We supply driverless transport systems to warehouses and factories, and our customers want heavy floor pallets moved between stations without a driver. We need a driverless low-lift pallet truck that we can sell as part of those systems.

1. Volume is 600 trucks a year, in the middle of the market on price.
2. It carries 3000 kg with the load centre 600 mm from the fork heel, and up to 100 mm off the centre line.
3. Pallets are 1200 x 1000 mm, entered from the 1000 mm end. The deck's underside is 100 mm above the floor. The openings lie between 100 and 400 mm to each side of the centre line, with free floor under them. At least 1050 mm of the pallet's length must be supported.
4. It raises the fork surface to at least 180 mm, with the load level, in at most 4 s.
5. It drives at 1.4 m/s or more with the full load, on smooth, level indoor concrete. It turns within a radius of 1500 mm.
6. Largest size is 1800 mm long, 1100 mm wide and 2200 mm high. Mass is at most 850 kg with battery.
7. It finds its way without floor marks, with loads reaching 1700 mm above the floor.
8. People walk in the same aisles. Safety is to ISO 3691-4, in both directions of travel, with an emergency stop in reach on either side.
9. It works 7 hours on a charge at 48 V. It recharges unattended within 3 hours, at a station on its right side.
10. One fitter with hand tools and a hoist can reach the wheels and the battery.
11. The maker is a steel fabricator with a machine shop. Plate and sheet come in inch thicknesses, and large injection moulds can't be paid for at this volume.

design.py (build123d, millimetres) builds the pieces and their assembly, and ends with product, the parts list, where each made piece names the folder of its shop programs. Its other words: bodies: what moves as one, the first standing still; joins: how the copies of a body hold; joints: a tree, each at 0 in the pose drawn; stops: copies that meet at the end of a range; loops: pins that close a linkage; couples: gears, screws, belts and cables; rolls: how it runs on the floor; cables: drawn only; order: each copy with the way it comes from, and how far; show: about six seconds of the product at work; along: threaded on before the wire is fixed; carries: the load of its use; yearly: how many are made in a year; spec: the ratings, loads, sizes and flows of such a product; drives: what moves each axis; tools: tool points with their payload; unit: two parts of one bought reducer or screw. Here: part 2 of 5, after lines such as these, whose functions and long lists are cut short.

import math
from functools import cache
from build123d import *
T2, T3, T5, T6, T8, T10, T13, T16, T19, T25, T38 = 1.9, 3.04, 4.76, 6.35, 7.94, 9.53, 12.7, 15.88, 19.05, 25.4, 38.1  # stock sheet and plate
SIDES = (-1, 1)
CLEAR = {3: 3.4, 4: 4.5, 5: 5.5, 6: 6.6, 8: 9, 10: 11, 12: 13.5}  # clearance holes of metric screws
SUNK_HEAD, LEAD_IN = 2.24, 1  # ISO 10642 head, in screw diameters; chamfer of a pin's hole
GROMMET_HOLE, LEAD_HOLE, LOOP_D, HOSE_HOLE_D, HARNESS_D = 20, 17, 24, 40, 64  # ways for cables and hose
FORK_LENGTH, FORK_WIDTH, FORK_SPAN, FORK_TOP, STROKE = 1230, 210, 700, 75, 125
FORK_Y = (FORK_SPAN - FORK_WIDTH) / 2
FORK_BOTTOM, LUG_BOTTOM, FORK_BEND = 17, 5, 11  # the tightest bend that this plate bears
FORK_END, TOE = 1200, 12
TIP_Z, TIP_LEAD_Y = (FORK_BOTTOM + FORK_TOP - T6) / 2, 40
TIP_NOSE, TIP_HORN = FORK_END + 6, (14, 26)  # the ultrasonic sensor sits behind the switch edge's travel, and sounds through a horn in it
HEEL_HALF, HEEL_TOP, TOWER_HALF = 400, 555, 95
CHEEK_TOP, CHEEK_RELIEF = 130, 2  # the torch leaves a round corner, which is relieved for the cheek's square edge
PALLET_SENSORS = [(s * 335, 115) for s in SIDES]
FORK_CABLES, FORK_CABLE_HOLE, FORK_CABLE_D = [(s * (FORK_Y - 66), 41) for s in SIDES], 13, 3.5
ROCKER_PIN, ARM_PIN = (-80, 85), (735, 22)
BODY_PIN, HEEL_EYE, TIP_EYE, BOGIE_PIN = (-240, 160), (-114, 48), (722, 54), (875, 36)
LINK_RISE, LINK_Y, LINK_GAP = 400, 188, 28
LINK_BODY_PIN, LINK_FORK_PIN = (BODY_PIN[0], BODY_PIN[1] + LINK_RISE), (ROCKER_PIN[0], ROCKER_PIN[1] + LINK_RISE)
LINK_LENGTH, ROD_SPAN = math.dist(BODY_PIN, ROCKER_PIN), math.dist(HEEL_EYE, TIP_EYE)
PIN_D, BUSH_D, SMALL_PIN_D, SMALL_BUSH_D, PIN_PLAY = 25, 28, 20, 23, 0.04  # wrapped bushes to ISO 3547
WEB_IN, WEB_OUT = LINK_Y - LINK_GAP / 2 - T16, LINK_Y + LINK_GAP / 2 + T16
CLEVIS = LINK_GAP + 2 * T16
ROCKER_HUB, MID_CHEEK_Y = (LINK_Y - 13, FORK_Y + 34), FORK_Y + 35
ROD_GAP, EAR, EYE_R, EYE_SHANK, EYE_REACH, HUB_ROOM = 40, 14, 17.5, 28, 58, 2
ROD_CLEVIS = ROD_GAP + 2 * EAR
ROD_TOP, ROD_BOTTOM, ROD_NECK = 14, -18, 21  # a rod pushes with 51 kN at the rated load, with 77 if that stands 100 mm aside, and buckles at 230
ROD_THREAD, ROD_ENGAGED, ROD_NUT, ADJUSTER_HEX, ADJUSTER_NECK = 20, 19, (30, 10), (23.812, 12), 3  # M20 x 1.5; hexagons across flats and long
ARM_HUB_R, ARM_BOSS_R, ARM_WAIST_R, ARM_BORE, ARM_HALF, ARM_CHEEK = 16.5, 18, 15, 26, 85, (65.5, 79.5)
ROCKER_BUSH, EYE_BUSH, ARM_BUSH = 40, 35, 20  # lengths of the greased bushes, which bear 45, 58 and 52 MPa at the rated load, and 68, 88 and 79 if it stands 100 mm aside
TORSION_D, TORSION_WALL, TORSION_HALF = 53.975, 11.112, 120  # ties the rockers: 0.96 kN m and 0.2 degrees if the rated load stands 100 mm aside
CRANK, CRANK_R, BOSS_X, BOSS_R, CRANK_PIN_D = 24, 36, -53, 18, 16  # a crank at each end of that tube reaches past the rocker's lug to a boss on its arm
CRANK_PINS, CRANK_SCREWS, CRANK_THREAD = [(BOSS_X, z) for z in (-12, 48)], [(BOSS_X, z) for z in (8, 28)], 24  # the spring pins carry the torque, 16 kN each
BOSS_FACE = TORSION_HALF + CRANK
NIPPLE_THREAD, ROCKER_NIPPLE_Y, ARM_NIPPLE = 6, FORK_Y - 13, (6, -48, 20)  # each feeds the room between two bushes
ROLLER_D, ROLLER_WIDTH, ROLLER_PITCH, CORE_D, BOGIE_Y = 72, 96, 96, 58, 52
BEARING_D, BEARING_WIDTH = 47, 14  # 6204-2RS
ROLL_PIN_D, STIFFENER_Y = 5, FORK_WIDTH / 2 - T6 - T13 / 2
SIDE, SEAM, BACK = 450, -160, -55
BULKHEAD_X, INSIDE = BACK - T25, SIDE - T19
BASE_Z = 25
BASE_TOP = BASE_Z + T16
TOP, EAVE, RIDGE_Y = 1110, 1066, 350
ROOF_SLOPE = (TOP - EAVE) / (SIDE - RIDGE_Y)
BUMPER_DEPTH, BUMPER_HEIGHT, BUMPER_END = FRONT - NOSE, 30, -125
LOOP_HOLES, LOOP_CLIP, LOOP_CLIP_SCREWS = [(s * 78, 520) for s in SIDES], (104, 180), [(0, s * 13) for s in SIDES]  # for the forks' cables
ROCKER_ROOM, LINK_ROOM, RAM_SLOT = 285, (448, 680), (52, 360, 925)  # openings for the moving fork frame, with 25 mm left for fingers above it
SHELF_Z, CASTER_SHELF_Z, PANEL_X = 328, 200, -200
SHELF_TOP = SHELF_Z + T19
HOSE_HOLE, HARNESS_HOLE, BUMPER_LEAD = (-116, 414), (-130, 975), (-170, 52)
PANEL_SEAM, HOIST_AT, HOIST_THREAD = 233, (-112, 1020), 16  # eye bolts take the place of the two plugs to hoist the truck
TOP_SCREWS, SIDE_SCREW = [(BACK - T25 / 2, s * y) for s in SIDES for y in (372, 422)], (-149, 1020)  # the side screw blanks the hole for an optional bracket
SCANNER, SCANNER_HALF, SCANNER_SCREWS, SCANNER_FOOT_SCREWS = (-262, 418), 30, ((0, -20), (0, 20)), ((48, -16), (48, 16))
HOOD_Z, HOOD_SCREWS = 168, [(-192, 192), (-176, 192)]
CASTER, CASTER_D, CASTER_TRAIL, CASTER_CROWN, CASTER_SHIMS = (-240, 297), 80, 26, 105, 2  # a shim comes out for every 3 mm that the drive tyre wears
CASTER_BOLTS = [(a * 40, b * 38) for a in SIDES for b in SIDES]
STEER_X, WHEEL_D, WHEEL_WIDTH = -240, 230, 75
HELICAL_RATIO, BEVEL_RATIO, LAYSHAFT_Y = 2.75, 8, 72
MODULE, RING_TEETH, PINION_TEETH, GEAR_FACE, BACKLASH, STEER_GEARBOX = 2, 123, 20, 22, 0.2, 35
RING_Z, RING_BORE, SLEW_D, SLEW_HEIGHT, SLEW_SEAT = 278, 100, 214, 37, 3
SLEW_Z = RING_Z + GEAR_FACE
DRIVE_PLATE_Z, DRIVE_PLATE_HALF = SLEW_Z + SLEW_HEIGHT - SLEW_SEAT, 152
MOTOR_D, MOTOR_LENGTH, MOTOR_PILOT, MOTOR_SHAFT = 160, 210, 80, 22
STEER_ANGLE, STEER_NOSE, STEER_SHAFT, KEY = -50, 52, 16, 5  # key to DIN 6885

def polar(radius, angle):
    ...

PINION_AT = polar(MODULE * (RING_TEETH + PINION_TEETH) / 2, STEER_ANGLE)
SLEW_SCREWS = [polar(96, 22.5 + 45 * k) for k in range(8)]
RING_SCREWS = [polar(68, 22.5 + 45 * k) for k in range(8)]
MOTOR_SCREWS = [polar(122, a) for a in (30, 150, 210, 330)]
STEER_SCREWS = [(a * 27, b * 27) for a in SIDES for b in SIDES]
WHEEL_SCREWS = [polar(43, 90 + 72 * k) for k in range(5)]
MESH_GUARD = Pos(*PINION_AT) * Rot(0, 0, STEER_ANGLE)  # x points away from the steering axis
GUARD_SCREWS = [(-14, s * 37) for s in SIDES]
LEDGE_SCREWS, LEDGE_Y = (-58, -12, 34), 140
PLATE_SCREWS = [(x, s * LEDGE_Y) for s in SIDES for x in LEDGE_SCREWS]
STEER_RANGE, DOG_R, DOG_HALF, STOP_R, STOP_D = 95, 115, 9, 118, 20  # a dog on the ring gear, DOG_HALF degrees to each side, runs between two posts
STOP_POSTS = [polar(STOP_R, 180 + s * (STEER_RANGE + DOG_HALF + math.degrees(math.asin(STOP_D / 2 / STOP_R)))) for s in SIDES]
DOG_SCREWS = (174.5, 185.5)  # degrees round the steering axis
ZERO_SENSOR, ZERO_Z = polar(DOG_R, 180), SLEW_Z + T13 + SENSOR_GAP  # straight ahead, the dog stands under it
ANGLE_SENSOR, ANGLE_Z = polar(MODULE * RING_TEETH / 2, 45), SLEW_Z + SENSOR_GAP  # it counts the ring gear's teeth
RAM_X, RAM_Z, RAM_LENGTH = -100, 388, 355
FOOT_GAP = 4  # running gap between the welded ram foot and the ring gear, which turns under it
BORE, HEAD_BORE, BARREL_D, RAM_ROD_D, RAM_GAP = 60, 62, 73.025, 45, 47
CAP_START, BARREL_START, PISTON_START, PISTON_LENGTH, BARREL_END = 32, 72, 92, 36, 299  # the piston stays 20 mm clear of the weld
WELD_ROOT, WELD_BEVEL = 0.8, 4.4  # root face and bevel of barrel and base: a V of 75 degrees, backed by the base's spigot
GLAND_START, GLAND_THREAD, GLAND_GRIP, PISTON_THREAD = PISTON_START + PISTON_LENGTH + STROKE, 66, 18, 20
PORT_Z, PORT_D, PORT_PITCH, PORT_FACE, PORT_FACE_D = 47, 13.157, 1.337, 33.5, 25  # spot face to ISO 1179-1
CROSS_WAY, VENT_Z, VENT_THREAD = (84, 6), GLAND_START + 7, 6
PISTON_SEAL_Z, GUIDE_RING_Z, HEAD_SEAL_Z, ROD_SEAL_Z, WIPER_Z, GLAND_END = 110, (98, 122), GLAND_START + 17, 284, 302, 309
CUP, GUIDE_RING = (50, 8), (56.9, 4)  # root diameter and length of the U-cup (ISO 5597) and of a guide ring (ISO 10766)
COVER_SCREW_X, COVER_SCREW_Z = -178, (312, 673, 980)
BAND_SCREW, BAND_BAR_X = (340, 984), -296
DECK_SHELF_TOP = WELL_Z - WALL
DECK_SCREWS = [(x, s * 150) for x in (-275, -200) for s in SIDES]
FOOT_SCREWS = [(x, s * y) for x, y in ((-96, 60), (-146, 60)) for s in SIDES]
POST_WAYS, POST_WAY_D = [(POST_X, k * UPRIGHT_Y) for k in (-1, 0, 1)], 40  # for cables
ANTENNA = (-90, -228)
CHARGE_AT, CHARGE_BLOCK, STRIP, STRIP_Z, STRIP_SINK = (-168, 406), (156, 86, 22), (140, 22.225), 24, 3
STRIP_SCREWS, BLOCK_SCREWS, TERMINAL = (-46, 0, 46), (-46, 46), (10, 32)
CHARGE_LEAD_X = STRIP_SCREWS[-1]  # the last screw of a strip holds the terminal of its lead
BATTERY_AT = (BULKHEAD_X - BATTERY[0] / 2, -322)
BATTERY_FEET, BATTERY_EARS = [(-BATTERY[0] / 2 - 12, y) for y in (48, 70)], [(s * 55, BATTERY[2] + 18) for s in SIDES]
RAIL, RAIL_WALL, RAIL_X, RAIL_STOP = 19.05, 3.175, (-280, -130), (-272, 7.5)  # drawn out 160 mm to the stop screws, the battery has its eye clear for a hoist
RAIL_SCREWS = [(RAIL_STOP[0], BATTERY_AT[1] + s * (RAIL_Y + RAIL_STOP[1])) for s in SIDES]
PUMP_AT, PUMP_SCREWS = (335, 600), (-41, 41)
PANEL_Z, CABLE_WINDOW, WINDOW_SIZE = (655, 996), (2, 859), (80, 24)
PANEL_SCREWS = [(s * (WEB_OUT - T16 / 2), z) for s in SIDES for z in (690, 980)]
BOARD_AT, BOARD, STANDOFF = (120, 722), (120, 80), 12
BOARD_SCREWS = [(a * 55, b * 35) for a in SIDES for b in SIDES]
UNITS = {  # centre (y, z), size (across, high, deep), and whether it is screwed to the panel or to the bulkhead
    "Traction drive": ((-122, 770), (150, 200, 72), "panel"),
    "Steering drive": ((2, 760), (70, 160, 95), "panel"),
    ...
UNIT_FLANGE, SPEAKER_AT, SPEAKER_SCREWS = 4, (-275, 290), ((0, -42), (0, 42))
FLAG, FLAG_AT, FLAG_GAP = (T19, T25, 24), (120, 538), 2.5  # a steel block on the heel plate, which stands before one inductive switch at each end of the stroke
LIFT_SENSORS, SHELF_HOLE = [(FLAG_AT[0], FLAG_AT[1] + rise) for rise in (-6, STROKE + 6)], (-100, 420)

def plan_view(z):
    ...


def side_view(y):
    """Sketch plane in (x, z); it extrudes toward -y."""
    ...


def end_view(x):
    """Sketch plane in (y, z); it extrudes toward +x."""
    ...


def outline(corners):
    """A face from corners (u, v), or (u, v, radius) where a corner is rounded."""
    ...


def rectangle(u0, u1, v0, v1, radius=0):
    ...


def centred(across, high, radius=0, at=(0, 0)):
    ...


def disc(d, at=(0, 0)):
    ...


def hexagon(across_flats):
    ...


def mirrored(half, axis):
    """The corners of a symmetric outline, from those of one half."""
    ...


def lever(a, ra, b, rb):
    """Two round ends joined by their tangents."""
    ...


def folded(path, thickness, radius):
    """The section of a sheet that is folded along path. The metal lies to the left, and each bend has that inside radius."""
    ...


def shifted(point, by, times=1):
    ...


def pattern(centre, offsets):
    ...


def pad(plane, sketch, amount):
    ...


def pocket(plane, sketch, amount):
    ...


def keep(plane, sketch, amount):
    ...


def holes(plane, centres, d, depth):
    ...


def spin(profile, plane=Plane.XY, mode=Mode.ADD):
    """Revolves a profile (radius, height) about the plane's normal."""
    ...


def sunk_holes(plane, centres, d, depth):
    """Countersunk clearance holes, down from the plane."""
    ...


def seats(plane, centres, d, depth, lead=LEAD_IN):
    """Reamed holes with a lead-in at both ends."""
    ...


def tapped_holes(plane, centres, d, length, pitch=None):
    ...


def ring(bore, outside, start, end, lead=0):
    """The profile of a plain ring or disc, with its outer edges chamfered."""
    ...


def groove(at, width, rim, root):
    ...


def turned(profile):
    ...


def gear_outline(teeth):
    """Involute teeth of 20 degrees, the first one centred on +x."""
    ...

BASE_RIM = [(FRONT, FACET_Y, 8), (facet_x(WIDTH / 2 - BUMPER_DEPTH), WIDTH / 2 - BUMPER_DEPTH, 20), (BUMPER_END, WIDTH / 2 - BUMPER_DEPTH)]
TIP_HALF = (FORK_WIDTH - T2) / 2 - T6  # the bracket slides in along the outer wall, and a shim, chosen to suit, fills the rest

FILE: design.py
def make_tip_bumper():
    with BuildPart() as bumper:
        half = TIP_HALF + T6 - 2
        pad(plan_view(FORK_BOTTOM + 7), outline(mirrored([(FORK_END + 4, half, 2), (FORK_LENGTH - 15, half, 6), (FORK_LENGTH, half - 15, 6)], 1)), FORK_TOP - FORK_BOTTOM - 7)
        pad(end_view(FORK_END + 4), disc(7.6, (TIP_LEAD_Y, TIP_Z)), -14)  # the sleeve of its lead
        spin([(0, FORK_END + 4), (TIP_HORN[0] / 2, FORK_END + 4), (TIP_HORN[1] / 2, FORK_LENGTH), (0, FORK_LENGTH)], Plane((0, 0, TIP_Z), z_dir=(1, 0, 0)), Mode.SUBTRACT)
    return bumper.part


# ---------------------------------------------------------------- body frame

PANEL_TOP = EAVE - T6 * math.hypot(1, ROOF_SLOPE)
CHARGE_LEADS = [shifted(CHARGE_AT, (CHARGE_LEAD_X, s * STRIP_Z)) for s in SIDES]
TOP_SEATS = [Plane((x, y, TOP - ROOF_SLOPE * (abs(y) - RIDGE_Y)), x_dir=(1, 0, 0), z_dir=(0, math.copysign(ROOF_SLOPE, y), 1)) for x, y in TOP_SCREWS]


def unit_screws(name):
    (y, z), (across, high, _), _ = UNITS[name]
    return [(y + a * (across / 2 - 10), z + b * (high / 2 - 7)) for a, b in ([(0, -1), (0, 1)] if across < 100 else [(a, b) for a in SIDES for b in SIDES])]


def screws_on(carrier):
    return [p for name, unit in UNITS.items() if unit[2] == carrier for p in unit_screws(name)]


def make_base_plate():
    inner = [(BUMPER_END + 8, SIDE + 2), (-75, SIDE + 2, 4), (-75, 425, 4), (-190, 425, 8), (-190, 372, 8), (-275, 372, 30), (-314, 330, 30), (-314, WEB_OUT + 4, 25),
             (-145, WEB_OUT + 4, 4), (-145, WEB_IN - 4, 4), (-295, WEB_IN - 4, 40), (-368, 62, 60)]
    with BuildPart() as base:
        pad(plan_view(BASE_Z), outline(mirrored(BASE_RIM + inner, 1)), T16)
        holes(plan_view(BASE_Z), [p for s in SIDES for p in pattern((SCANNER[0], s * SCANNER[1]), SCANNER_FOOT_SCREWS)], 6, T16)
    return base.part


def make_bulkhead():
    face, (slot, low, high) = end_view(BULKHEAD_X), RAM_SLOT
    with BuildPart() as bulkhead:
        pad(face, outline(mirrored([(HEEL_HALF + 10, ROCKER_ROOM, 10), (HEEL_HALF + 10, 135, 5), (INSIDE, 135), (INSIDE, PANEL_TOP + T19 * ROOF_SLOPE), (RIDGE_Y - 1.33, TOP - T6, 9)], 0)), T25)
        pocket(face, rectangle(-slot, slot, low, high, 12), T25)
        for s in SIDES:
            pocket(face, rectangle(s * (WEB_IN - 12), s * (WEB_OUT + 10), *LINK_ROOM, 8), T25)
        holes(face, LOOP_HOLES, LOOP_D, T25)
        holes(face, LIFT_SENSORS, 12, T25)
        holes(face, [(PUMP_AT[0] + dy, PUMP_AT[1]) for dy in PUMP_SCREWS], CLEAR[10], T25)
        inside = Plane((BULKHEAD_X, 0, 0), x_dir=(0, 0, 1), z_dir=(-1, 0, 0))
        tapped_holes(inside, [p[::-1] for p in pattern((BATTERY_AT[1], SHELF_TOP), BATTERY_EARS)], 8, 14)
        tapped_holes(inside, [p[::-1] for p in screws_on("bulkhead")], 5, 10)
        for seat in TOP_SEATS:
            tapped_holes(seat.offset(1 - T6), [(0, 0)], 6, 13)
    return bulkhead.part


def make_side_panel(charging):
    face = side_view(T19 / 2)
    with BuildPart() as panel:
        pad(face, rectangle(SEAM, BACK, PANEL_SEAM, PANEL_TOP), T19)
        holes(face, [HOIST_AT], HOIST_THREAD, T19)
        holes(face, [SIDE_SCREW], 6, T19)
        if charging:
            holes(face, CHARGE_LEADS, LEAD_HOLE, T19)
    return panel.part


def make_side_foot():
    face, top = side_view(T19 / 2), PANEL_SEAM - 1
    with BuildPart() as foot:
        pad(face, outline([(PANEL_X, BASE_TOP), (-75, BASE_TOP), (-75, 56), (-150, 70, 6), (-150, 142, 6), (-134, 155, 4), (-134, 168, 4), (-84, 168, 4), (-84, 142, 6),
                           (BACK, 120), (BACK, top), (SEAM, top), (PANEL_X, top - 20)]), T19)
        holes(face, HOOD_SCREWS, 4, T19)
        holes(face, [BUMPER_LEAD], 6, T19)
    return foot.part


def make_top_plate():
    with BuildPart() as plate:
        reach = SIDE - 0.1
        pad(end_view(SEAM), folded([(reach, EAVE), (RIDGE_Y, TOP), (-RIDGE_Y, TOP), (-reach, EAVE)], T6, 8), BACK - SEAM)
        holes(plan_view(TOP), FOOT_SCREWS, CLEAR[8], -T6)
        holes(plan_view(TOP), [ANTENNA], 8, -T6)
        for seat in TOP_SEATS:
            holes(seat, [(0, 0)], CLEAR[6], -2 * T6)
        holes(plan_view(TOP), POST_WAYS, POST_WAY_D, -T6)
    return plate.part


def make_post_pad():
    """Lies under the top plate, and takes the post's screws into bulkhead and webs."""
    with BuildPart() as plate:
        pad(Plane.XY, rectangle(SEAM + 2, BULKHEAD_X, T16 - WEB_OUT, WEB_OUT - T16), T13)
        holes(Plane.XY, FOOT_SCREWS, 8, T13)
        holes(Plane.XY, POST_WAYS, POST_WAY_D, T13)
    return plate.part


def make_web(outer):
    """One of the four plates that carry the rockers and the upper links."""
    face, rear, leg = side_view(T16 / 2), BULKHEAD_X, -150 if outer else -172  # the rocker's boss swings behind the inner one
    corners = [(-315, BASE_TOP), (leg, BASE_TOP), (leg, ROCKER_ROOM, 30), (rear, ROCKER_ROOM), (rear, LINK_ROOM[0]), (-135, LINK_ROOM[0], 20)]
    if outer:
        corners += [(-135, LINK_ROOM[1], 20), (rear, LINK_ROOM[1]), (rear, TOP - T6), (SEAM + 2, TOP - T6), (SEAM + 2, DECK_SHELF_TOP - T6), (PANEL_X, DECK_SHELF_TOP - T6), (PANEL_X, 640, 10)]
    else:
        corners += [(-135, 540, 20), (-215, 605, 20)]
    with BuildPart() as web:
        pad(face, outline(corners + [(-285, 600, 30), (-315, 400, 40)]), T16)
        seats(face, [BODY_PIN, LINK_BODY_PIN], PIN_D, T16)
        holes(face, [HOSE_HOLE], HOSE_HOLE_D, T16)
        if outer:
            holes(face, [HARNESS_HOLE], HARNESS_D, T16)
            tapped_holes(Plane((PANEL_X, 0, 0), x_dir=(0, 0, 1), z_dir=(-1, 0, 0)), [(z, 0) for y, z in PANEL_SCREWS if y > 0], 6, 14)
    return web.part


def drive_plate_blank():
    """Its origin is on the steering axis."""
    top, half = plan_view(T19), DRIVE_PLATE_HALF
    with BuildPart() as plate:
        pad(Plane.XY, outline(mirrored([(-127, 36, 20), (-121, 76, 15), (-76, half, 6), (135, half, 6), (135, 46, 4), (117, 46, 6)], 1)), T19)
        holes(top, [(0, 0)], MOTOR_PILOT, -T19)
        holes(top, [PINION_AT], STEER_NOSE, -T19)
        sunk_holes(top, SLEW_SCREWS, 10, T19)
        holes(top, MOTOR_SCREWS, 10, -T19)
        holes(top, pattern(PINION_AT, STEER_SCREWS), 6, -T19)
        holes(top, [ZERO_SENSOR, ANGLE_SENSOR], 12, -T19)
        holes(top, PLATE_SCREWS, 10, -T19)
        holes(top, STOP_POSTS, CLEAR[12], -T19)
        holes(Plane(MESH_GUARD), GUARD_SCREWS, 5, T19)
    return plate.part


def make_drive_plate():
    """It is screwed under two ledges, so that no weld disturbs the seats of the slewing ring and of both motors."""
    with BuildPart() as plate:
        add(drive_plate_blank())
        holes(Plane.XY, [(0, 0)], SLEW_D + 0.06, SLEW_SEAT)
    return plate.part


def make_ledge():
    with BuildPart() as ledge:
        pad(Plane.XY, outline([(LEDGE_SCREWS[0] - 14, WEB_IN), (LEDGE_SCREWS[0] - 14, LEDGE_Y - 14, 6), (LEDGE_SCREWS[-1] + 14, LEDGE_Y - 14, 6), (LEDGE_SCREWS[-1] + 14, WEB_IN)]), T19)
        holes(Plane.XY, [(x, LEDGE_Y) for x in LEDGE_SCREWS], CLEAR[10] + 1, T19)
    return ledge.part


def make_ram_foot():
    """A clevis in one piece, with its origin on the pin."""
    inner, outer, sole = RAM_GAP / 2, RAM_GAP / 2 + T16, SLEW_Z + FOOT_GAP - RAM_Z
    with BuildPart() as foot:
        pad(end_view(BULKHEAD_X - RAM_X - T38), outline(mirrored([(outer, sole, 6), (outer, 22, 4), (inner, 22, 4), (inner, -28, 6)], 0)), T38)
        seats(side_view(outer), [(0, 0)], PIN_D, 2 * outer)
    return foot.part


def make_shelf(battery):
    """The battery stands on the right one, the speaker on the left."""
    s = -1 if battery else 1
    with BuildPart() as shelf:
        pad(Plane.XY, outline([(x, s * y, *r) for x, y, *r in [(-330, WEB_OUT, 3), (-326, 330, 30), (-292, INSIDE, 40), (BULKHEAD_X, INSIDE), (BULKHEAD_X, WEB_OUT)]]), T19)
        holes(Plane.XY, [(SHELF_HOLE[0], s * SHELF_HOLE[1])], 14, T19)
        if battery:
            holes(Plane.XY, pattern(BATTERY_AT, BATTERY_FEET), 8, T19)
            holes(Plane.XY, RAIL_SCREWS, 6, T19)
        else:
            tapped_holes(plan_view(T19), pattern(SPEAKER_AT, SPEAKER_SCREWS), 5, 10)
    return shelf.part


def make_battery_rail():
    """An angle whose top leg holds one of the battery's lugs down; its origin is at its outer corner."""
    half = (RAIL_X[1] - RAIL_X[0]) / 2
    with BuildPart() as rail:
        pad(end_view(-half), outline([(0, 0), (RAIL, 0), (RAIL, RAIL_WALL), (RAIL_WALL, RAIL_WALL), (RAIL_WALL, RAIL), (0, RAIL)]), 2 * half)
        holes(Plane.XY, [(s * (RAIL_STOP[0] - RAIL_X[0] - half), RAIL - RAIL_STOP[1]) for s in SIDES], CLEAR[6], RAIL_WALL)
    return rail.part


def make_caster_shelf():
    with BuildPart() as shelf:
        pad(Plane.XY, outline([(-304, WEB_OUT), (-298, 356, 15), (PANEL_X - 10, 374, 10), (PANEL_X, INSIDE), (-156, INSIDE), (-156, WEB_OUT)]), T10)
        holes(Plane.XY, pattern(CASTER, CASTER_BOLTS), 8, T10)
    return shelf.part


def make_caster_shim():
    """Its slots let it slide out once the caster's screws are slack."""
    (x, y), slot = CASTER_BOLTS[-1], CLEAR[8] + 1
    with BuildPart() as shim:
        pad(Plane.XY, centred(2 * x + 20, 2 * y + 24, 3), T3)
        for s in SIDES:
            pocket(Plane.XY, rectangle(-x - slot / 2, 2 * x, s * y - slot / 2, s * y + slot / 2, 4.5), T3)
    return shim.part


def make_deck_shelf():
    with BuildPart() as shelf:
        pad(Plane.XY, rectangle(BAND_BAR_X, SEAM - 5, -WEB_OUT, WEB_OUT, 3), T6)
        holes(Plane.XY, DECK_SCREWS, 6, T6)
    return shelf.part


def make_band_bar():
    (y, z), top = BAND_SCREW, DECK_SHELF_TOP - T6
    with BuildPart() as bar:
        pad(end_view(BAND_BAR_X), outline(mirrored([(WEB_OUT + 10, top), (y + 13, z + 13, 6), (y + 13, z - 13, 6), (y - 20, z - 13, 6), (WEB_OUT, top - 14, 20)], 0)), T10)
        holes(end_view(BAND_BAR_X), [(s * y, z) for s in SIDES], 6, T10)
    return bar.part


def make_cover_tab():
    with BuildPart() as tab:
        pad(plan_view(-T6), outline(mirrored([(-13, 14, 6), (SEAM - COVER_SCREW_X - 0.2, 14)], 1)), T6)
        holes(Plane.XY, [(0, 0)], 5, -T6)
    return tab.part


def make_control_panel():
    face = end_view(PANEL_X - T6)
    with BuildPart() as panel:
        pad(face, rectangle(-WEB_OUT, WEB_OUT, *PANEL_Z, 6), T6)
        holes(face, PANEL_SCREWS, CLEAR[6], T6)
        holes(face, screws_on("panel"), 5, T6)
        holes(face, pattern(BOARD_AT, BOARD_SCREWS), 4.2, T6)
        pocket(face, centred(*WINDOW_SIZE, 8, CABLE_WINDOW), T6)
    return panel.part


def make_io_board():
    with BuildPart() as board:
        pad(Plane.XY, centred(*BOARD), 1.6)
        holes(Plane.XY, BOARD_SCREWS, 3.2, 1.6)
    return board.part


# ---------------------------------------------------------------- charging contacts: x along the truck, y up, z out of the flank


def make_charge_bracket():
    with BuildPart() as bracket:
        pad(Plane.XY, centred(*CHARGE_BLOCK[:2], 4), T6)
        holes(Plane.XY, [(x, 0) for x in BLOCK_SCREWS], 5, T6)
        holes(Plane.XY, [(CHARGE_LEAD_X, s * STRIP_Z) for s in SIDES], LEAD_HOLE + 4, T6)
    return bracket.part


def make_charge_block():
    long, high, thick = CHARGE_BLOCK
    face = plan_view(thick)
    with BuildPart() as block:
        pad(Plane.XY, centred(long, high, 4), thick)
        for s in SIDES:
            pocket(face, centred(long + 2, STRIP[1] + 0.4, at=(0, s * STRIP_Z)), -STRIP_SINK)
        pocket(face, centred(long + 2, 14), -7)
        holes(face, [(x, s * STRIP_Z) for x in STRIP_SCREWS[:-1] for s in SIDES], 5, -thick)
        holes(face, [(CHARGE_LEAD_X, s * STRIP_Z) for s in SIDES], 13, -thick)
        holes(face, [(x, 0) for x in BLOCK_SCREWS], CLEAR[5], -thick)
    return block.part


def make_charge_strip():
    with BuildPart() as strip:
        pad(Plane.XY, centred(*STRIP), T6)
        sunk_holes(plan_view(T6), [(x, 0) for x in STRIP_SCREWS], 5, T6)
    return strip.part


# ---------------------------------------------------------------- fork frame

RAM_TOP = (RAM_X, RAM_Z + RAM_LENGTH)


def make_heel_plate():
    face, top, notch = end_view(-T25), RAM_TOP[1] + 32, HEEL_HALF - T16
    relief = [(notch, CHEEK_TOP - 5 * CHEEK_RELIEF), (notch - CHEEK_RELIEF, CHEEK_TOP - 3 * CHEEK_RELIEF, CHEEK_RELIEF), (notch - CHEEK_RELIEF, CHEEK_TOP, CHEEK_RELIEF)]
    with BuildPart() as heel:
        pad(face, outline(mirrored([(FORK_Y - 24, FORK_BOTTOM, 2), (FORK_Y - 24, 68, 4), (FORK_Y + 24, 68, 4), (FORK_Y + 24, FORK_BOTTOM, 2), (notch, FORK_BOTTOM),
                                    *relief, (HEEL_HALF, CHEEK_TOP), (HEEL_HALF, HEEL_TOP - 20, 2), (HEEL_HALF - 15, HEEL_TOP, 2), (TOWER_HALF + 45, HEEL_TOP, 10),
                                    (TOWER_HALF, HEEL_TOP + 40, 20), (TOWER_HALF - 25, top, 15)], 0)), T25)
        holes(face, PALLET_SENSORS, 12, T25)
        holes(face, FORK_CABLES, FORK_CABLE_HOLE, T25)
        front = Plane((-T25, 0, 0), x_dir=(0, 0, 1), z_dir=(-1, 0, 0))
        tapped_holes(front, [p for s in SIDES for p in pattern((LOOP_CLIP[1], s * LOOP_CLIP[0]), LOOP_CLIP_SCREWS)], 5, 10)
    return heel.part


def make_lift_flag():
    with BuildPart() as flag:
        pad(Plane.XY, centred(*FLAG[:2]), FLAG[2])
    return flag.part


def make_pin_lug():
    """Holds a rocker's or an upper link's pin on the heel plate; its origin is on the pin."""
    rear = -T25 - ROCKER_PIN[0]
    with BuildPart() as lug:
        pad(side_view(T16 / 2), outline([(rear, -32), (rear, 40), (-28, 28, 26), (-28, -28, 26)]), T16)
        seats(side_view(T16 / 2), [(0, 0)], PIN_D, T16)
    return lug.part


def make_heel_cheek():
    x, z = ROCKER_PIN
    with BuildPart() as cheek:
        pad(side_view(T16 / 2), outline([(x - 27, z + 27, 24), (x - 27, z - 22, 20), (x + 12, 22, 12), (12, 22, 4), (12, 104, 4), (0, 114), (0, CHEEK_TOP), (-T25 - 6, CHEEK_TOP), (x + 25, z + 27, 20)]), T16)
        seats(side_view(T16 / 2), [ROCKER_PIN], PIN_D, T16)
    return cheek.part


def make_head_rib():
    """Takes the cylinder's push into the heel plate."""
    x, z = RAM_TOP
    with BuildPart() as rib:
        pad(side_view(T16 / 2), outline([(-T25, 110), (-T25, z + 32), (x - 28, z + 32, 26), (x - 28, z - 27, 24), (x + 40, z - 33, 20), (-48, z - 110, 60), (-48, 170, 30), (-T25 - 8, 110)]), T16)
        seats(side_view(T16 / 2), [RAM_TOP], PIN_D, T16)
    return rib.part


# ---------------------------------------------------------------- lift linkage

ROCKER_ARM, ROCKER_LEVER = shifted(BODY_PIN, ROCKER_PIN, -1), shifted(HEEL_EYE, ROCKER_PIN, -1)
ARM_LEVER, ARM_REACH = shifted(TIP_EYE, ARM_PIN, -1), shifted(BOGIE_PIN, ARM_PIN, -1)
ROCKER_R, ROCKER_NECK_R, ROCKER_HUB_R, ROCKER_END_R, ROCKER_EAR_R = 30, 26, 22, 24, 23  # the neck between arm and clevis carries the lift's whole torque, 2.1 kN m
ARM_END_R, ARM_EAR_R, ARM_WEB, ARM_KNEE = 18, 18, ((32, 5), 17), ((40, 11), 27)


def rocker_casting(stock=0):
    inner, outer = ROCKER_HUB
    with BuildPart() as rocker:
        pad(side_view(outer), disc(2 * ROCKER_HUB_R), outer - inner)
        pad(side_view(FORK_Y - ROD_GAP / 2), disc(2 * ROCKER_NECK_R), FORK_Y - ROD_GAP / 2 - inner)
        pad(side_view(LINK_Y + 13), lever((0, 0), ROCKER_R, ROCKER_ARM, ROCKER_END_R), 26)
        pad(side_view(LINK_Y + 13), lever(CRANK_PINS[0], BOSS_R, CRANK_PINS[1], BOSS_R), LINK_Y + 13 - BOSS_FACE + stock)
        fillet([e for e in rocker.edges().filter_by(Axis.Z) if abs(e.center().Y - inner) < 0.01], 2)
        for y in (FORK_Y - ROD_GAP / 2, FORK_Y + ROD_CLEVIS / 2):
            pad(side_view(y), lever((0, 0), ROCKER_R, ROCKER_LEVER, ROCKER_EAR_R), EAR)
        for root, radius in ((ROCKER_NECK_R, 3.5), (ROCKER_HUB_R, 2)):
            fillet([e for e in rocker.edges().filter_by(GeomType.CIRCLE) if abs(e.radius - root) < 0.01], radius)
    return rocker.part


def make_left_rocker():
    with BuildPart() as rocker:
        add(rocker_casting())
        holes(side_view(ROCKER_HUB[1]), [(0, 0), ROCKER_ARM], BUSH_D, ROCKER_HUB[1] - ROCKER_HUB[0])
        holes(side_view(ROCKER_HUB[1]), [ROCKER_LEVER], PIN_D, ROCKER_HUB[1] - ROCKER_HUB[0])
        holes(Plane.XY, [(0, ROCKER_NIPPLE_Y)], NIPPLE_THREAD, ROCKER_R)
        holes(side_view(LINK_Y + 13), CRANK_PINS, CRANK_PIN_D, LINK_Y + 13 - BOSS_FACE)
        tapped_holes(side_view(BOSS_FACE), CRANK_SCREWS, 12, CRANK_THREAD)
    return rocker.part


def make_torsion_tube():
    with BuildPart() as tube:
        spin(ring(TORSION_D - 2 * TORSION_WALL, TORSION_D, -TORSION_HALF, TORSION_HALF))
    return tube.part


def make_torsion_crank(thickness=CRANK):
    """Its origin is on the tube's axis."""
    face, front = side_view(0), BOSS_X - BOSS_R
    with BuildPart() as crank:
        pad(face, outline([(front, -CRANK_R, BOSS_R), (CRANK_R, -CRANK_R, CRANK_R), (CRANK_R, 24, CRANK_R), (front, 78, BOSS_R)]), -thickness)
        holes(face, CRANK_PINS, CRANK_PIN_D, -thickness)
        holes(face, CRANK_SCREWS, CLEAR[12], -thickness)
    return crank.part


def make_upper_link():
    with BuildPart() as link:
        pad(plan_view(-T25 / 2), lever((0, 0), ROCKER_END_R, (LINK_LENGTH, 0), ROCKER_END_R), T25)
        holes(plan_view(-T25 / 2), [(0, 0), (LINK_LENGTH, 0)], BUSH_D, T25)
    return link.part


def make_rod_eye():
    """The rod's end at the heel; its thread is left-handed. Either way up, its waist clears the rocker's hub when the forks are down."""
    with BuildPart() as eye:
        pad(plan_view(-T38 / 2), disc(2 * EYE_R), T38)
        pad(plan_view(-T38 / 2), rectangle(0, EYE_REACH, -EYE_SHANK / 2, EYE_SHANK / 2), T38)
        fillet(eye.edges().filter_by(Axis.Z).filter_by_position(Axis.X, 1, EYE_R - 1), 10)
        holes(plan_view(-T38 / 2), [(-ROCKER_LEVER[0], s * ROCKER_LEVER[1]) for s in SIDES], 2 * (ROCKER_HUB_R + HUB_ROOM), T38)
        holes(plan_view(-T38 / 2), [(0, 0)], BUSH_D, T38)
        tapped_holes(end_view(EYE_REACH), [(0, 0)], ROD_THREAD, ROD_ENGAGED + 5, 1.5)
    return eye.part


ADJUSTER_HALF = ADJUSTER_HEX[1] / 2 + ADJUSTER_NECK + ROD_NUT[1] + ROD_ENGAGED
ADJUSTER_X = EYE_REACH - ROD_ENGAGED + ADJUSTER_HALF
ROD_START = ADJUSTER_X + ADJUSTER_HALF - ROD_ENGAGED
ADJUSTER_END = [(ROD_THREAD / 2 + 1.5, ADJUSTER_HEX[1] / 2), *groove(ADJUSTER_HEX[1] / 2 + ADJUSTER_NECK / 2, ADJUSTER_NECK, ROD_THREAD / 2, ROD_THREAD / 2 - 1.2)[1:],
                (ROD_THREAD / 2, ADJUSTER_HALF - 1.2), (ROD_THREAD / 2 - 1.2, ADJUSTER_HALF), (0, ADJUSTER_HALF)]
ADJUSTER = mirrored([(ADJUSTER_HEX[0] / 2 + 2.5, ADJUSTER_HEX[1] / 2 - 1.5), *ADJUSTER_END][::-1], 1)


def make_rod_adjuster():
    """Right and left-hand threads: a turn lengthens the rod by 3 mm and raises the fork's tip by 13."""
    with BuildPart() as stud:
        spin(ADJUSTER)
        keep(plan_view(-ADJUSTER_HALF), hexagon(ADJUSTER_HEX[0]), 2 * ADJUSTER_HALF)
    return stud.part


def push_rod_blank(stock=0):
    """It lies along x from the heel's eye, with -y up; toward the tip it tapers to clear the fork's top."""
    start, neck = ROD_START - stock, ROD_NECK / 2
    with BuildPart() as rod:
        pad(plan_view(-T38 / 2), outline([(start, -ROD_TOP), (540, -ROD_TOP, 200), (740, -neck, 200), (ROD_SPAN, -neck), (ROD_SPAN, neck), (760, neck, 200), (620, -ROD_BOTTOM, 200),
                                          (170, -ROD_BOTTOM, 200), (ROD_START + 40, ROD_TOP, 100), (start, ROD_TOP)]), T38)
        pad(plan_view(-T38 / 2), disc(2 * EYE_R, (ROD_SPAN, 0)), T38)
        fillet(rod.edges().filter_by(Axis.Z).filter_by_position(Axis.X, ROD_SPAN - EYE_R + 1, ROD_SPAN - 1), 8)
    return rod.part


def make_push_rod():
    with BuildPart() as rod:
        add(push_rod_blank())
        holes(plan_view(-T38 / 2), [(ROD_SPAN, 0)], BUSH_D, T38)
        tapped_holes(Plane((ROD_START, 0, 0), z_dir=(-1, 0, 0)), [(0, 0)], ROD_THREAD, ROD_ENGAGED + 5, 1.5)
    return rod.part

def arm_casting():
    inner, outer = ARM_CHEEK
    with BuildPart() as arm:
        for y in (-ROD_GAP / 2, outer):
            pad(side_view(y), lever((0, 0), ARM_HUB_R, *ARM_WEB), outer - ROD_GAP / 2)
        for y in (-inner, outer):
            pad(side_view(y), centred(400, 200), outer - inner)
        fillet([e for e in arm.edges() if abs(abs(e.center().Y) - inner) < 0.01 and abs(e.center().Z) < 50 and abs(e.center().X) < 100], 4)
        keep(side_view(outer), lever((0, 0), ARM_BOSS_R, *ARM_KNEE) + lever(*ARM_KNEE, ARM_REACH, ARM_END_R), 2 * outer)
        pad(side_view(ROD_GAP / 2), lever((0, 0), ARM_WAIST_R, *ARM_WEB), ROD_GAP)
        for y in (-outer, ARM_HALF):
            pad(side_view(y), disc(2 * ARM_BOSS_R), ARM_HALF - outer)
        for y in (-ROD_GAP / 2, ROD_CLEVIS / 2):
            pad(side_view(y), lever((0, 0), ARM_HUB_R, ARM_LEVER, ARM_EAR_R) + lever(ARM_LEVER, ARM_EAR_R, *ARM_WEB), EAR)
        pad(Plane.XY, disc(2 * NIPPLE_THREAD, ARM_NIPPLE[:2]), ARM_NIPPLE[2])
        split(bisect_by=plan_view(LUG_BOTTOM - ARM_PIN[1]), keep=Keep.TOP)  # as clear of the floor as the fork's lugs
    return arm.part


BOGIE_LOCK_Y, ARM_SEAT = sum(ARM_CHEEK) / 2, ARM_BUSH + LEAD_IN / 2


def make_roller_arm():
    """Its short bushes lie close against the fork's walls, so that they bend the pin little."""
    r, lead = BUSH_D / 2, LEAD_IN / 2
    with BuildPart() as arm:
        add(arm_casting())
        holes(side_view(ARM_HALF), [(0, 0)], ARM_BORE, 2 * ARM_HALF)
        for s in SIDES:
            spin([(0, 0), (r + lead, 0), (r, -lead), (r, -ARM_SEAT), (0, -ARM_SEAT)], Plane((0, s * ARM_HALF, 0), z_dir=(0, s, 0)), Mode.SUBTRACT)
        seats(side_view(ROD_CLEVIS / 2), [ARM_LEVER], PIN_D, ROD_CLEVIS)
        seats(side_view(ARM_CHEEK[1]), [ARM_REACH], SMALL_PIN_D, 2 * ARM_CHEEK[1])
        holes(plan_view(-30), [(ARM_REACH[0], BOGIE_LOCK_Y)], ROLL_PIN_D, 80)
        holes(Plane.XY, [ARM_NIPPLE[:2]], NIPPLE_THREAD, ARM_NIPPLE[2])
    return arm.part


AXLES = [(s * ROLLER_PITCH / 2, 0) for s in SIDES]


def make_bogie_plate():
    with BuildPart() as plate:
        pad(side_view(T13 / 2), lever(AXLES[0], 20, AXLES[1], 20), T13)
        seats(side_view(T13 / 2), AXLES, SMALL_PIN_D, T13)
        seats(side_view(T13 / 2), [(0, 0)], SMALL_BUSH_D, T13, LEAD_IN / 2)
        holes(plan_view(-20), AXLES, ROLL_PIN_D, 40)
    return plate.part


SEAT = ROLLER_WIDTH / 2 - BEARING_WIDTH
CORE_BORE = BEARING_D - 0.02  # N7
CORE_END = [(20.5, SEAT), (CORE_BORE / 2, SEAT), (CORE_BORE / 2, ROLLER_WIDTH / 2 - 0.5), (BEARING_D / 2 + 0.5, ROLLER_WIDTH / 2), (CORE_D / 2, ROLLER_WIDTH / 2)]
CORE_KEYS = [p for z in (24, 8, -8, -24) for p in groove(z, 4, CORE_D / 2, CORE_D / 2 - 2)[::-1]]  # the tyre is bonded to the knurled core, and keyed in these grooves
ROLLER_CORE = CORE_END + CORE_KEYS + [(r, -z) for r, z in CORE_END[::-1]]
ROLLER_TYRE = ring(CORE_D, ROLLER_D, -ROLLER_WIDTH / 2, ROLLER_WIDTH / 2, 2) + CORE_KEYS
ROLLER_SLEEVE = ring(SMALL_PIN_D + 0.5, 25.4, -SEAT, SEAT, 0.5)
ROLLER_SPACER = ring(SMALL_PIN_D + 0.5, 25.4, 0, BOGIE_Y - ROLLER_WIDTH / 2, 0.4)


PLAIN_PINS = {  # diameter, half the grip, and where spring pins cross them
    "Roller axle": (SMALL_PIN_D, BOGIE_Y + T13, [s * (BOGIE_Y + T13 / 2) for s in SIDES]),
    "Bogie pin": (SMALL_PIN_D, ARM_CHEEK[1], [BOGIE_LOCK_Y]),
    "Arm pin": (PIN_D, FORK_WIDTH / 2, [STIFFENER_Y]),
}
PEG_HOLES, PEG_D = [(0, s * 6) for s in SIDES], 3


def plain_pin(name):
    """Its countersunk head stops it in the hole's lead-in."""
    d, half, _ = PLAIN_PINS[name]
    r, head = (d - PIN_PLAY) / 2, d / 2 + 0.8
    return [(0, -half), (r - 0.7, -half), (r, 2 - half), (r, half - LEAD_IN - PIN_PLAY / 2), (head, half - LEAD_IN + 0.8), (head, half), (0, half)]


def make_plain_pin(name):
    """Two peg holes in its head lie along the cross holes, and turn these into line."""
    d, half, locks = PLAIN_PINS[name]
    with BuildPart() as pin:
        spin(plain_pin(name))
        holes(side_view(d), [(0, z) for z in locks], ROLL_PIN_D, 2 * d)
        for at in PEG_HOLES:
            spin([(0, 0), (PEG_D / 2, 0), (PEG_D / 2, -2), (0, -2.9)], Plane((*at, half)), Mode.SUBTRACT)
    return pin.part


HEADED_PINS = {  # grip, and the float that is left to the circlip: welded lugs stand within 1 mm each
    "Link pin": (CLEVIS, 2.5),
    "Rocker pin": (HEEL_HALF - WEB_IN, 2.5),
    "Ram pin": (RAM_GAP + 2 * T16, 2.5),
    "Rod pin": (ROD_CLEVIS, 0.8),
}
CIRCLIP_GROOVE, CIRCLIP_WIDTH, PIN_HEAD = 23.9, 1.2, 4  # DIN 471
PIN_SEAT, PIN_TIGHT = 12, 0.04  # under its head each pin is pressed into the lug, so that it turns in the bush only


def headed_pin(name):
    seat, r, head, groove, z = (PIN_D + PIN_TIGHT) / 2, (PIN_D - PIN_PLAY) / 2, PIN_D / 2 + 3, CIRCLIP_GROOVE / 2, -sum(HEADED_PINS[name])
    return [(0, PIN_HEAD), (head - 0.5, PIN_HEAD), (head, PIN_HEAD - 0.5), (head, 0), (seat, 0), (seat, -PIN_SEAT), (r, -PIN_SEAT - 0.5), (r, z),
            (groove, z), (groove, z - 1.3), (r, z - 1.3), (r, z - 3.3), (r - 0.8, z - 5.3), (0, z - 5.3)]


def make_headed_pin(name):
    return turned(headed_pin(name))


def make_rod_pin():
    """Grease goes from the nipple in its head to the middle of the bush."""
    middle = -ROD_CLEVIS / 2
    with BuildPart() as pin:
        spin(headed_pin("Rod pin"))
        spin([(0, PIN_HEAD), (NIPPLE_THREAD / 2, PIN_HEAD), (NIPPLE_THREAD / 2, -4), (2.5, -4), (2.5, middle - 3), (0, middle - 4.5)], mode=Mode.SUBTRACT)
        holes(side_view(PIN_D), [(0, middle)], 3, 2 * PIN_D)
    return pin.part


# ---------------------------------------------------------------- lift cylinder


RAM_BASE = [(0, -22), (RAM_ROD_D / 2 - 3, -22), (RAM_ROD_D / 2, -19), (RAM_ROD_D / 2, CAP_START), (BARREL_D / 2 - 1, CAP_START), (BARREL_D / 2, CAP_START + 1),
            (BARREL_D / 2, BARREL_START - WELD_BEVEL), (BORE / 2 + WELD_ROOT, BARREL_START), (BORE / 2 - 0.05, BARREL_START), (BORE / 2 - 0.05, BARREL_START + 4.5), (BORE / 2 - 0.55, BARREL_START + 5),
            (20, BARREL_START + 5), (20, PISTON_START - 0.5), (19.5, PISTON_START), (4, PISTON_START), (4, PORT_Z - 5), (0, PORT_Z - 7.4)]
BARREL_RELIEF = BARREL_END - GLAND_GRIP - 4
BARREL = [(BORE / 2, BARREL_START), (BORE / 2 + WELD_ROOT, BARREL_START), (BARREL_D / 2, BARREL_START + WELD_BEVEL), (BARREL_D / 2, BARREL_END), (GLAND_THREAD / 2, BARREL_END), (GLAND_THREAD / 2, BARREL_RELIEF + 4),
          (GLAND_THREAD / 2 + 0.2, BARREL_RELIEF + 4), (GLAND_THREAD / 2 + 0.2, BARREL_RELIEF), (HEAD_BORE / 2 + 1, BARREL_RELIEF), (HEAD_BORE / 2, BARREL_RELIEF - 3),
          (HEAD_BORE / 2, GLAND_START + 2), (BORE / 2, GLAND_START - 2)]  # the piston's seal passes the vent in the wider bore, and enters the honed one over a 15 degree cone
PISTON_END, PISTON_R, STUD_SEAL_R = PISTON_START + PISTON_LENGTH, BORE / 2 - 0.25, 10.8  # an O-ring in the stud's undercut keeps the oil from creeping along the thread
PISTON = [(PISTON_THREAD / 2, PISTON_START), (PISTON_R - 1, PISTON_START), (PISTON_R, PISTON_START + 1), *groove(GUIDE_RING_Z[0], GUIDE_RING[1], PISTON_R, GUIDE_RING[0] / 2),
          *groove(PISTON_SEAL_Z, CUP[1] + 1, PISTON_R, CUP[0] / 2), *groove(GUIDE_RING_Z[1], GUIDE_RING[1], PISTON_R, GUIDE_RING[0] / 2), (PISTON_R, PISTON_END - 1), (PISTON_R - 1, PISTON_END),
          (STUD_SEAL_R + 0.5, PISTON_END), (STUD_SEAL_R, PISTON_END - 0.6), (STUD_SEAL_R, PISTON_END - 4), (PISTON_THREAD / 2, PISTON_END - 4)]
RAM_ROD = [(0, PISTON_START + 4), (PISTON_THREAD / 2 - 1.2, PISTON_START + 4), (PISTON_THREAD / 2, PISTON_START + 5.2), *groove(PISTON_END - 2, 4, PISTON_THREAD / 2, 8.8)[:3],
           (RAM_ROD_D / 2 - 1, PISTON_END), (RAM_ROD_D / 2, PISTON_END + 2.5), (RAM_ROD_D / 2, RAM_LENGTH + 19), (RAM_ROD_D / 2 - 3, RAM_LENGTH + 22), (0, RAM_LENGTH + 22)]
GUIDE, SPIGOT = RAM_ROD_D / 2 + 0.04, HEAD_BORE / 2 - 0.04
GLAND = [(GUIDE, GLAND_START), (28.3, GLAND_START), (28.8, GLAND_START + 0.5), (28.8, VENT_Z + 4), (SPIGOT - 1, VENT_Z + 4), (SPIGOT, VENT_Z + 6), *groove(HEAD_SEAL_Z, 3.3, SPIGOT, 29),
         (SPIGOT, BARREL_END - GLAND_GRIP), (GLAND_THREAD / 2, BARREL_END - GLAND_GRIP + 2), *groove(BARREL_END - 2, 4, GLAND_THREAD / 2, 31.5)[:3], (BARREL_D / 2, BARREL_END),
         (BARREL_D / 2, GLAND_END - 1), (BARREL_D / 2 - 1, GLAND_END), (GUIDE, GLAND_END), *groove(WIPER_Z, 4, GUIDE, 25.5)[::-1], *groove(ROD_SEAL_Z, 4, GUIDE, 24.9)[::-1]]
SPANNER_HOLES = [(s * 31, 0) for s in SIDES]


def make_ram_base():
    port = Plane((0, PORT_FACE, PORT_Z), z_dir=(0, 1, 0))
    with BuildPart() as base:
        spin(RAM_BASE)
        holes(side_view(RAM_ROD_D / 2), [(0, 0)], BUSH_D, RAM_ROD_D)
        holes(port, [(0, 0)], PORT_FACE_D, BARREL_D / 2)
        holes(port, [(0, 0)], PORT_D, -14)
        spin([(0, 0), (5.9, 0), (5.9, -PORT_FACE), (0, -PORT_FACE - 2.15)], port, Mode.SUBTRACT)
        holes(side_view(BORE / 2), [(0, CROSS_WAY[0])], CROSS_WAY[1], BORE)  # lets the oil under the whole piston when that is down
    return base.part


def make_barrel():
    """The cylinder is single-acting: the room above its piston breathes, and drains, through a tube to the tank."""
    with BuildPart() as barrel:
        spin(BARREL)
        holes(end_view(0), [(0, VENT_Z)], VENT_THREAD, -BARREL_D)
    return barrel.part


def make_ram_rod():
    with BuildPart() as rod:
        spin(RAM_ROD)
        holes(side_view(RAM_ROD_D / 2), [(0, RAM_LENGTH)], BUSH_D, RAM_ROD_D)
    return rod.part


def make_cup_seal():
    """Its lips point down, toward the oil, and are drawn 0.3 into bore and groove."""
    inner, outer, half = CUP[0] / 2, BORE / 2, CUP[1] / 2
    middle = (inner + outer) / 2
    return turned([(inner, half), (inner, 0), (inner - 0.3, 1 - half), (inner + 0.6, -half), (middle - 1.1, -half), (middle, -0.5), (middle + 1.1, -half), (outer - 0.6, -half),
                   (outer + 0.3, 1 - half), (outer - 0.1, 0), (outer - 0.1, half)])


def make_guide_ring():
    with BuildPart() as guide:
        spin(ring(GUIDE_RING[0], BORE - 0.06, 0.1 - GUIDE_RING[1] / 2, GUIDE_RING[1] / 2 - 0.1))
        pocket(plan_view(-GUIDE_RING[1]), rectangle(0, BORE, -1, 1), 2 * GUIDE_RING[1])
    return guide.part


def make_gland():
    with BuildPart() as gland:
        spin(GLAND)
        for at in SPANNER_HOLES:
            spin([(0, 0), (2.5, 0), (2.5, -5), (0, -6.5)], Plane((*at, GLAND_END)), Mode.SUBTRACT)
    return gland.part


# ---------------------------------------------------------------- steering gears

RING_BLANK = ring(RING_BORE, MODULE * (RING_TEETH + 2), 0, GEAR_FACE)
PINION_BLANK = ring(STEER_SHAFT, MODULE * (PINION_TEETH + 2), 0, GEAR_FACE)
KEYWAY_TO = STEER_SHAFT / 2 + 2.3
RING_TURN = STEER_ANGLE  # a tooth of the ring points at the pinion
RING_HOLES = [polar(math.hypot(*p), math.degrees(math.atan2(p[1], p[0])) - RING_TURN) for p in RING_SCREWS]
DOG_HOLES = [polar(DOG_R, a - RING_TURN) for a in DOG_SCREWS]
STOP_POST = ring(12, STOP_D, 0, DRIVE_PLATE_Z - ANGLE_Z, 0.5)


def make_ring_gear():
    with BuildPart() as gear:
        pad(Plane.XY, gear_outline(RING_TEETH), GEAR_FACE)
        holes(Plane.XY, [(0, 0)], RING_BORE, GEAR_FACE)
        holes(Plane.XY, RING_HOLES, CLEAR[8], GEAR_FACE)
        tapped_holes(plan_view(GEAR_FACE), DOG_HOLES, 5, 10)
    return gear.part


def make_stop_dog():
    """Its origin is on the steering axis."""
    with BuildPart() as dog:
        pad(Plane.XY, disc(2 * DOG_R + 16) - disc(2 * DOG_R - 14), T13)
        keep(Plane.XY, outline([(0, 0), *[polar(2 * DOG_R, 180 + s * DOG_HALF) for s in SIDES]]), T13)
        sunk_holes(plan_view(T13), [polar(DOG_R, a) for a in DOG_SCREWS], 5, T13)
    return dog.part


def make_mesh_guard():
    """Hangs under the drive plate and keeps fingers out of the mesh; its origin is on the pinion's axis."""
    half, floor = STEER_NOSE / 2 + 2, RING_Z - 11 - DRIVE_PLATE_Z
    with BuildPart() as guard:
        pad(end_view(-19), folded(mirrored([(44, 0), (half, 0), (half, floor)], 0), T2, 2), 43)
        pad(side_view(23), folded([(half, -30), (half, floor), (-38, floor)], T2, 2), 46)
        holes(Plane.XY, GUARD_SCREWS, CLEAR[5], -T2)
    return guard.part


def make_pinion():
    with BuildPart() as pinion:
        pad(Plane.XY, gear_outline(PINION_TEETH), GEAR_FACE)
        holes(Plane.XY, [(0, 0)], STEER_SHAFT, GEAR_FACE)
        pocket(Plane.XY, rectangle(0, KEYWAY_TO, -KEY / 2, KEY / 2), GEAR_FACE)
    return pinion.part


# ---------------------------------------------------------------- standard parts

SCREW_HEADS = {  # head diameter, head height and key size
    "ISO4762": {3: (5.5, 3, 2.5), 4: (7, 4, 3), 5: (8.5, 5, 4), 6: (10, 6, 5), 8: (13, 8, 6), 10: (16, 10, 8), 12: (18, 12, 10)},
    "ISO7380": {3: (5.7, 1.65, 2), 4: (7.6, 2.2, 2.5), 5: (9.5, 2.75, 3), 6: (10.5, 3.3, 4), 8: (14, 4.4, 5)},
    "ISO10642": {4: (8.96, 2.48, 2.5), 5: (11.2, 3.1, 3), 10: (22.4, 6.2, 6)},
}


def make_screw(standard, d, length):
    head, high, key = SCREW_HEADS[standard][d]
    shank = [(0, -length), (0.4 * d, -length), (d / 2, 0.1 * d - length)]
    crown = {"ISO4762": [(d / 2, 0), (head / 2, 0), (head / 2, 0.9 * high), (0.45 * head, high), (0, high)],
             "ISO7380": [(d / 2, 0), (head / 2, 0), (head / 2, 0.15 * high), (0.42 * head, 0.55 * high), (0.24 * head + 0.3, high), (0, high)],
             "ISO10642": [(d / 2, -high), (head / 2, 0), (0, 0)]}[standard]
    with BuildPart() as screw:
        spin(shank + crown)
        pocket(plan_view(crown[-1][1]), hexagon(key), -0.55 * high)
    return screw.part


def make_tapping_screw():
    return turned([(0, -13), (0.35, -13), (1.75, -10.2), (1.75, 0), (3.3, 0), (3.3, 1.68), (2.25, 2.9), (0, 2.9)])


def make_nut(d, across_flats, high, collar=0):
    with BuildPart() as nut:
        pad(Plane.XY, hexagon(across_flats), high)
        if collar:
            pad(plan_view(high), disc(across_flats - 1), collar)
        holes(Plane.XY, [(0, 0)], d, high + collar)
    return nut.part


def make_ring(bore, outside, length):
    """Bushes, washers, standoffs, inserts, spring pins and bearing rings."""
    return turned(ring(bore, outside, 0, length))


def make_insert():
    return turned(ring(5, 6, -8, 0))


def make_grommet(hole, wall):
    bore, rim, lip = hole / 2 - 3, hole / 2 + 1.5, 1.5
    return turned([(bore, -lip), (rim - 1, -lip), *groove(wall / 2, wall, rim, hole / 2), (rim - 1, wall + lip), (bore, wall + lip)])


def make_window_edging():
    rim = lambda grow: centred(WINDOW_SIZE[0] + 2 * grow, WINDOW_SIZE[1] + 2 * grow, 8 + grow)
    with BuildPart() as edging:
        pad(Plane.XY, rim(0), -T6)
        for z in (0, -T6 - 1.5):
            pad(plan_view(z), rim(1), 1.5)
        pocket(plan_view(1.5), rim(-3), -T6 - 3)
    return edging.part


def make_circlip():
    with BuildPart() as clip:
        lugs = [(PIN_D / 2 + 1.5, s * 3.2) for s in SIDES]
        pad(Plane.XY, disc(CIRCLIP_GROOVE + 4.5, (-0.6, 0)), CIRCLIP_WIDTH)
        for at in lugs:
            pad(Plane.XY, disc(4.6, at), CIRCLIP_WIDTH)
        holes(Plane.XY, [(0, 0)], CIRCLIP_GROOVE, CIRCLIP_WIDTH)
        holes(Plane.XY, lugs, 2, CIRCLIP_WIDTH)
        pocket(Plane.XY, rectangle(0, PIN_D, -1.1, 1.1), CIRCLIP_WIDTH)
    return clip.part


def make_grease_nipple():
    with BuildPart() as nipple:
        spin([(1, -5), (NIPPLE_THREAD / 2, -5), (NIPPLE_THREAD / 2, 3), (2.2, 3), (2.2, 5.5), (3.25, 7), (3.25, 8), (2, 10), (1, 10)])
        pad(Plane.XY, hexagon(7) - disc(2), 3)
    return nipple.part


def make_hoist_plug():
    with BuildPart() as plug:
        spin([(0, -12), (HOIST_THREAD / 2, -12), (HOIST_THREAD / 2, 0), (10, 0), (10, 1), (9, 2), (0, 2)])
        pocket(plan_view(2), hexagon(8), -6)
    return plug.part


def make_o_ring(bore, cord):
    with BuildPart() as seal:
        Torus((bore + cord) / 2, cord / 2)
    return seal.part


# ---------------------------------------------------------------- bought drive unit, with its origin on the floor under the steering axis

AXLE_Z = WHEEL_D / 2
WHEEL_PLANE = Plane((0, 0, AXLE_Z), x_dir=(1, 0, 0), z_dir=(0, 1, 0))
HELICAL_Z, COUPLING_Z = (242, 258), (295, 325)
MOTOR_STUDS = [(-MOTOR_D / 2 - 16, 24 * k) for k in (-1, 0, 1)]


def make_gearbox_housing():
    with BuildPart() as housing:
        spin([(0, 14), (42, 14), (42, 42), (92, 42), (92, 96, 10), (60, 108), (0, 108)], WHEEL_PLANE)
        pad(plan_view(AXLE_Z), rectangle(-58, 58, 43, 100, 12), HELICAL_Z[0] - AXLE_Z)
        pad(plan_view(236), lever((0, 0), 88, (0, LAYSHAFT_Y), 58), RING_Z - 236)
        pad(plan_view(RING_Z), disc(RING_BORE - 0.1), GEAR_FACE + 10)
        pocket(plan_view(HELICAL_Z[0] - 0.2), lever((0, 0), 22, (0, LAYSHAFT_Y), 54), HELICAL_Z[1] - HELICAL_Z[0] + 0.4)
        holes(plan_view(HELICAL_Z[1]), [(0, 0)], 32.1, 80)
        holes(plan_view(HELICAL_Z[0]), [(0, LAYSHAFT_Y)], 26.1, -76)
        spin([(0, 13), (22.55, 13), (22.55, 49.8), (80, 49.8), (80, 62), (22.55, 62), (22.55, 96.2), (0, 96.2)], WHEEL_PLANE, Mode.SUBTRACT)
        holes(plan_view(RING_Z), RING_SCREWS, 8, -18)
    return housing.part


def drive_flats(play=0):
    return disc(MOTOR_SHAFT + play) & centred(MOTOR_SHAFT - 4 + play, 2 * MOTOR_SHAFT)


def make_gearbox_input():
    with BuildPart() as pinion:
        spin([(0, HELICAL_Z[0]), (19, HELICAL_Z[0]), (19, HELICAL_Z[1]), (16, HELICAL_Z[1]), (16, COUPLING_Z[1]), (0, COUPLING_Z[1])])
        pocket(plan_view(COUPLING_Z[0] - 1), drive_flats(0.3), 40)
        spin([(0, -4), (MOTOR_SHAFT / 2 - 3, -4), (MOTOR_SHAFT / 2 + 1, 0), (0, 0)], plan_view(COUPLING_Z[1]), Mode.SUBTRACT)
    return pinion.part


def make_gearbox_layshaft():
    with BuildPart() as layshaft:
        spin([(0, 168), (7, 168), (9.5, 194), (13, 196), (13, HELICAL_Z[0]), (52.5, HELICAL_Z[0]), (52.5, HELICAL_Z[1]), (0, HELICAL_Z[1])], Plane((0, LAYSHAFT_Y, 0)))
    return layshaft.part


def make_gearbox_hub():
    with BuildPart() as hub:
        spin([(0, -16), (29, -16), (29.95, -15), (29.95, -5), (55, -5), (55, 12), (22.5, 12), (22.5, 50), (78, 50), (78, 61.5), (22.5, 61.5), (22.5, 96), (0, 96)], WHEEL_PLANE)
        holes(WHEEL_PLANE.offset(-5), WHEEL_SCREWS, 12, 17)
    return hub.part


def make_wheel_centre():
    half = WHEEL_WIDTH / 2
    with BuildPart() as centre:
        spin([(30, -20), (76, -20, 6), (78, -half), (90, -half), (90, half), (78, half), (76, -5, 6), (30, -5)], WHEEL_PLANE)
        holes(WHEEL_PLANE.offset(-20), WHEEL_SCREWS, CLEAR[12], 15)
    return centre.part


def make_drive_tyre():
    half = WHEEL_WIDTH / 2
    with BuildPart() as tyre:
        spin([(90, -half), (AXLE_Z, 2 - half, 6), (AXLE_Z, half - 2, 6), (90, half)], WHEEL_PLANE)
    return tyre.part


def make_slew_inner():
    with BuildPart() as inner:
        spin([(RING_BORE / 2, 0), (83.9, 0), *groove(19, 10, 83.9, 88.9), (83.9, SLEW_HEIGHT - 4), (RING_BORE / 2, SLEW_HEIGHT - 4)])
        holes(Plane.XY, RING_SCREWS, CLEAR[8], SLEW_HEIGHT)
        holes(plan_view(SLEW_HEIGHT - 13), RING_SCREWS, 15, 13)
    return inner.part


def make_slew_outer():
    with BuildPart() as outer:
        spin([(84, 4), (SLEW_D / 2, 4), (SLEW_D / 2, SLEW_HEIGHT - 0.8), (SLEW_D / 2 - 0.8, SLEW_HEIGHT), (84, SLEW_HEIGHT), *groove(19, 10.1, 84, 89)[::-1]])
        holes(Plane.XY, SLEW_SCREWS, 10, SLEW_HEIGHT)
    return outer.part
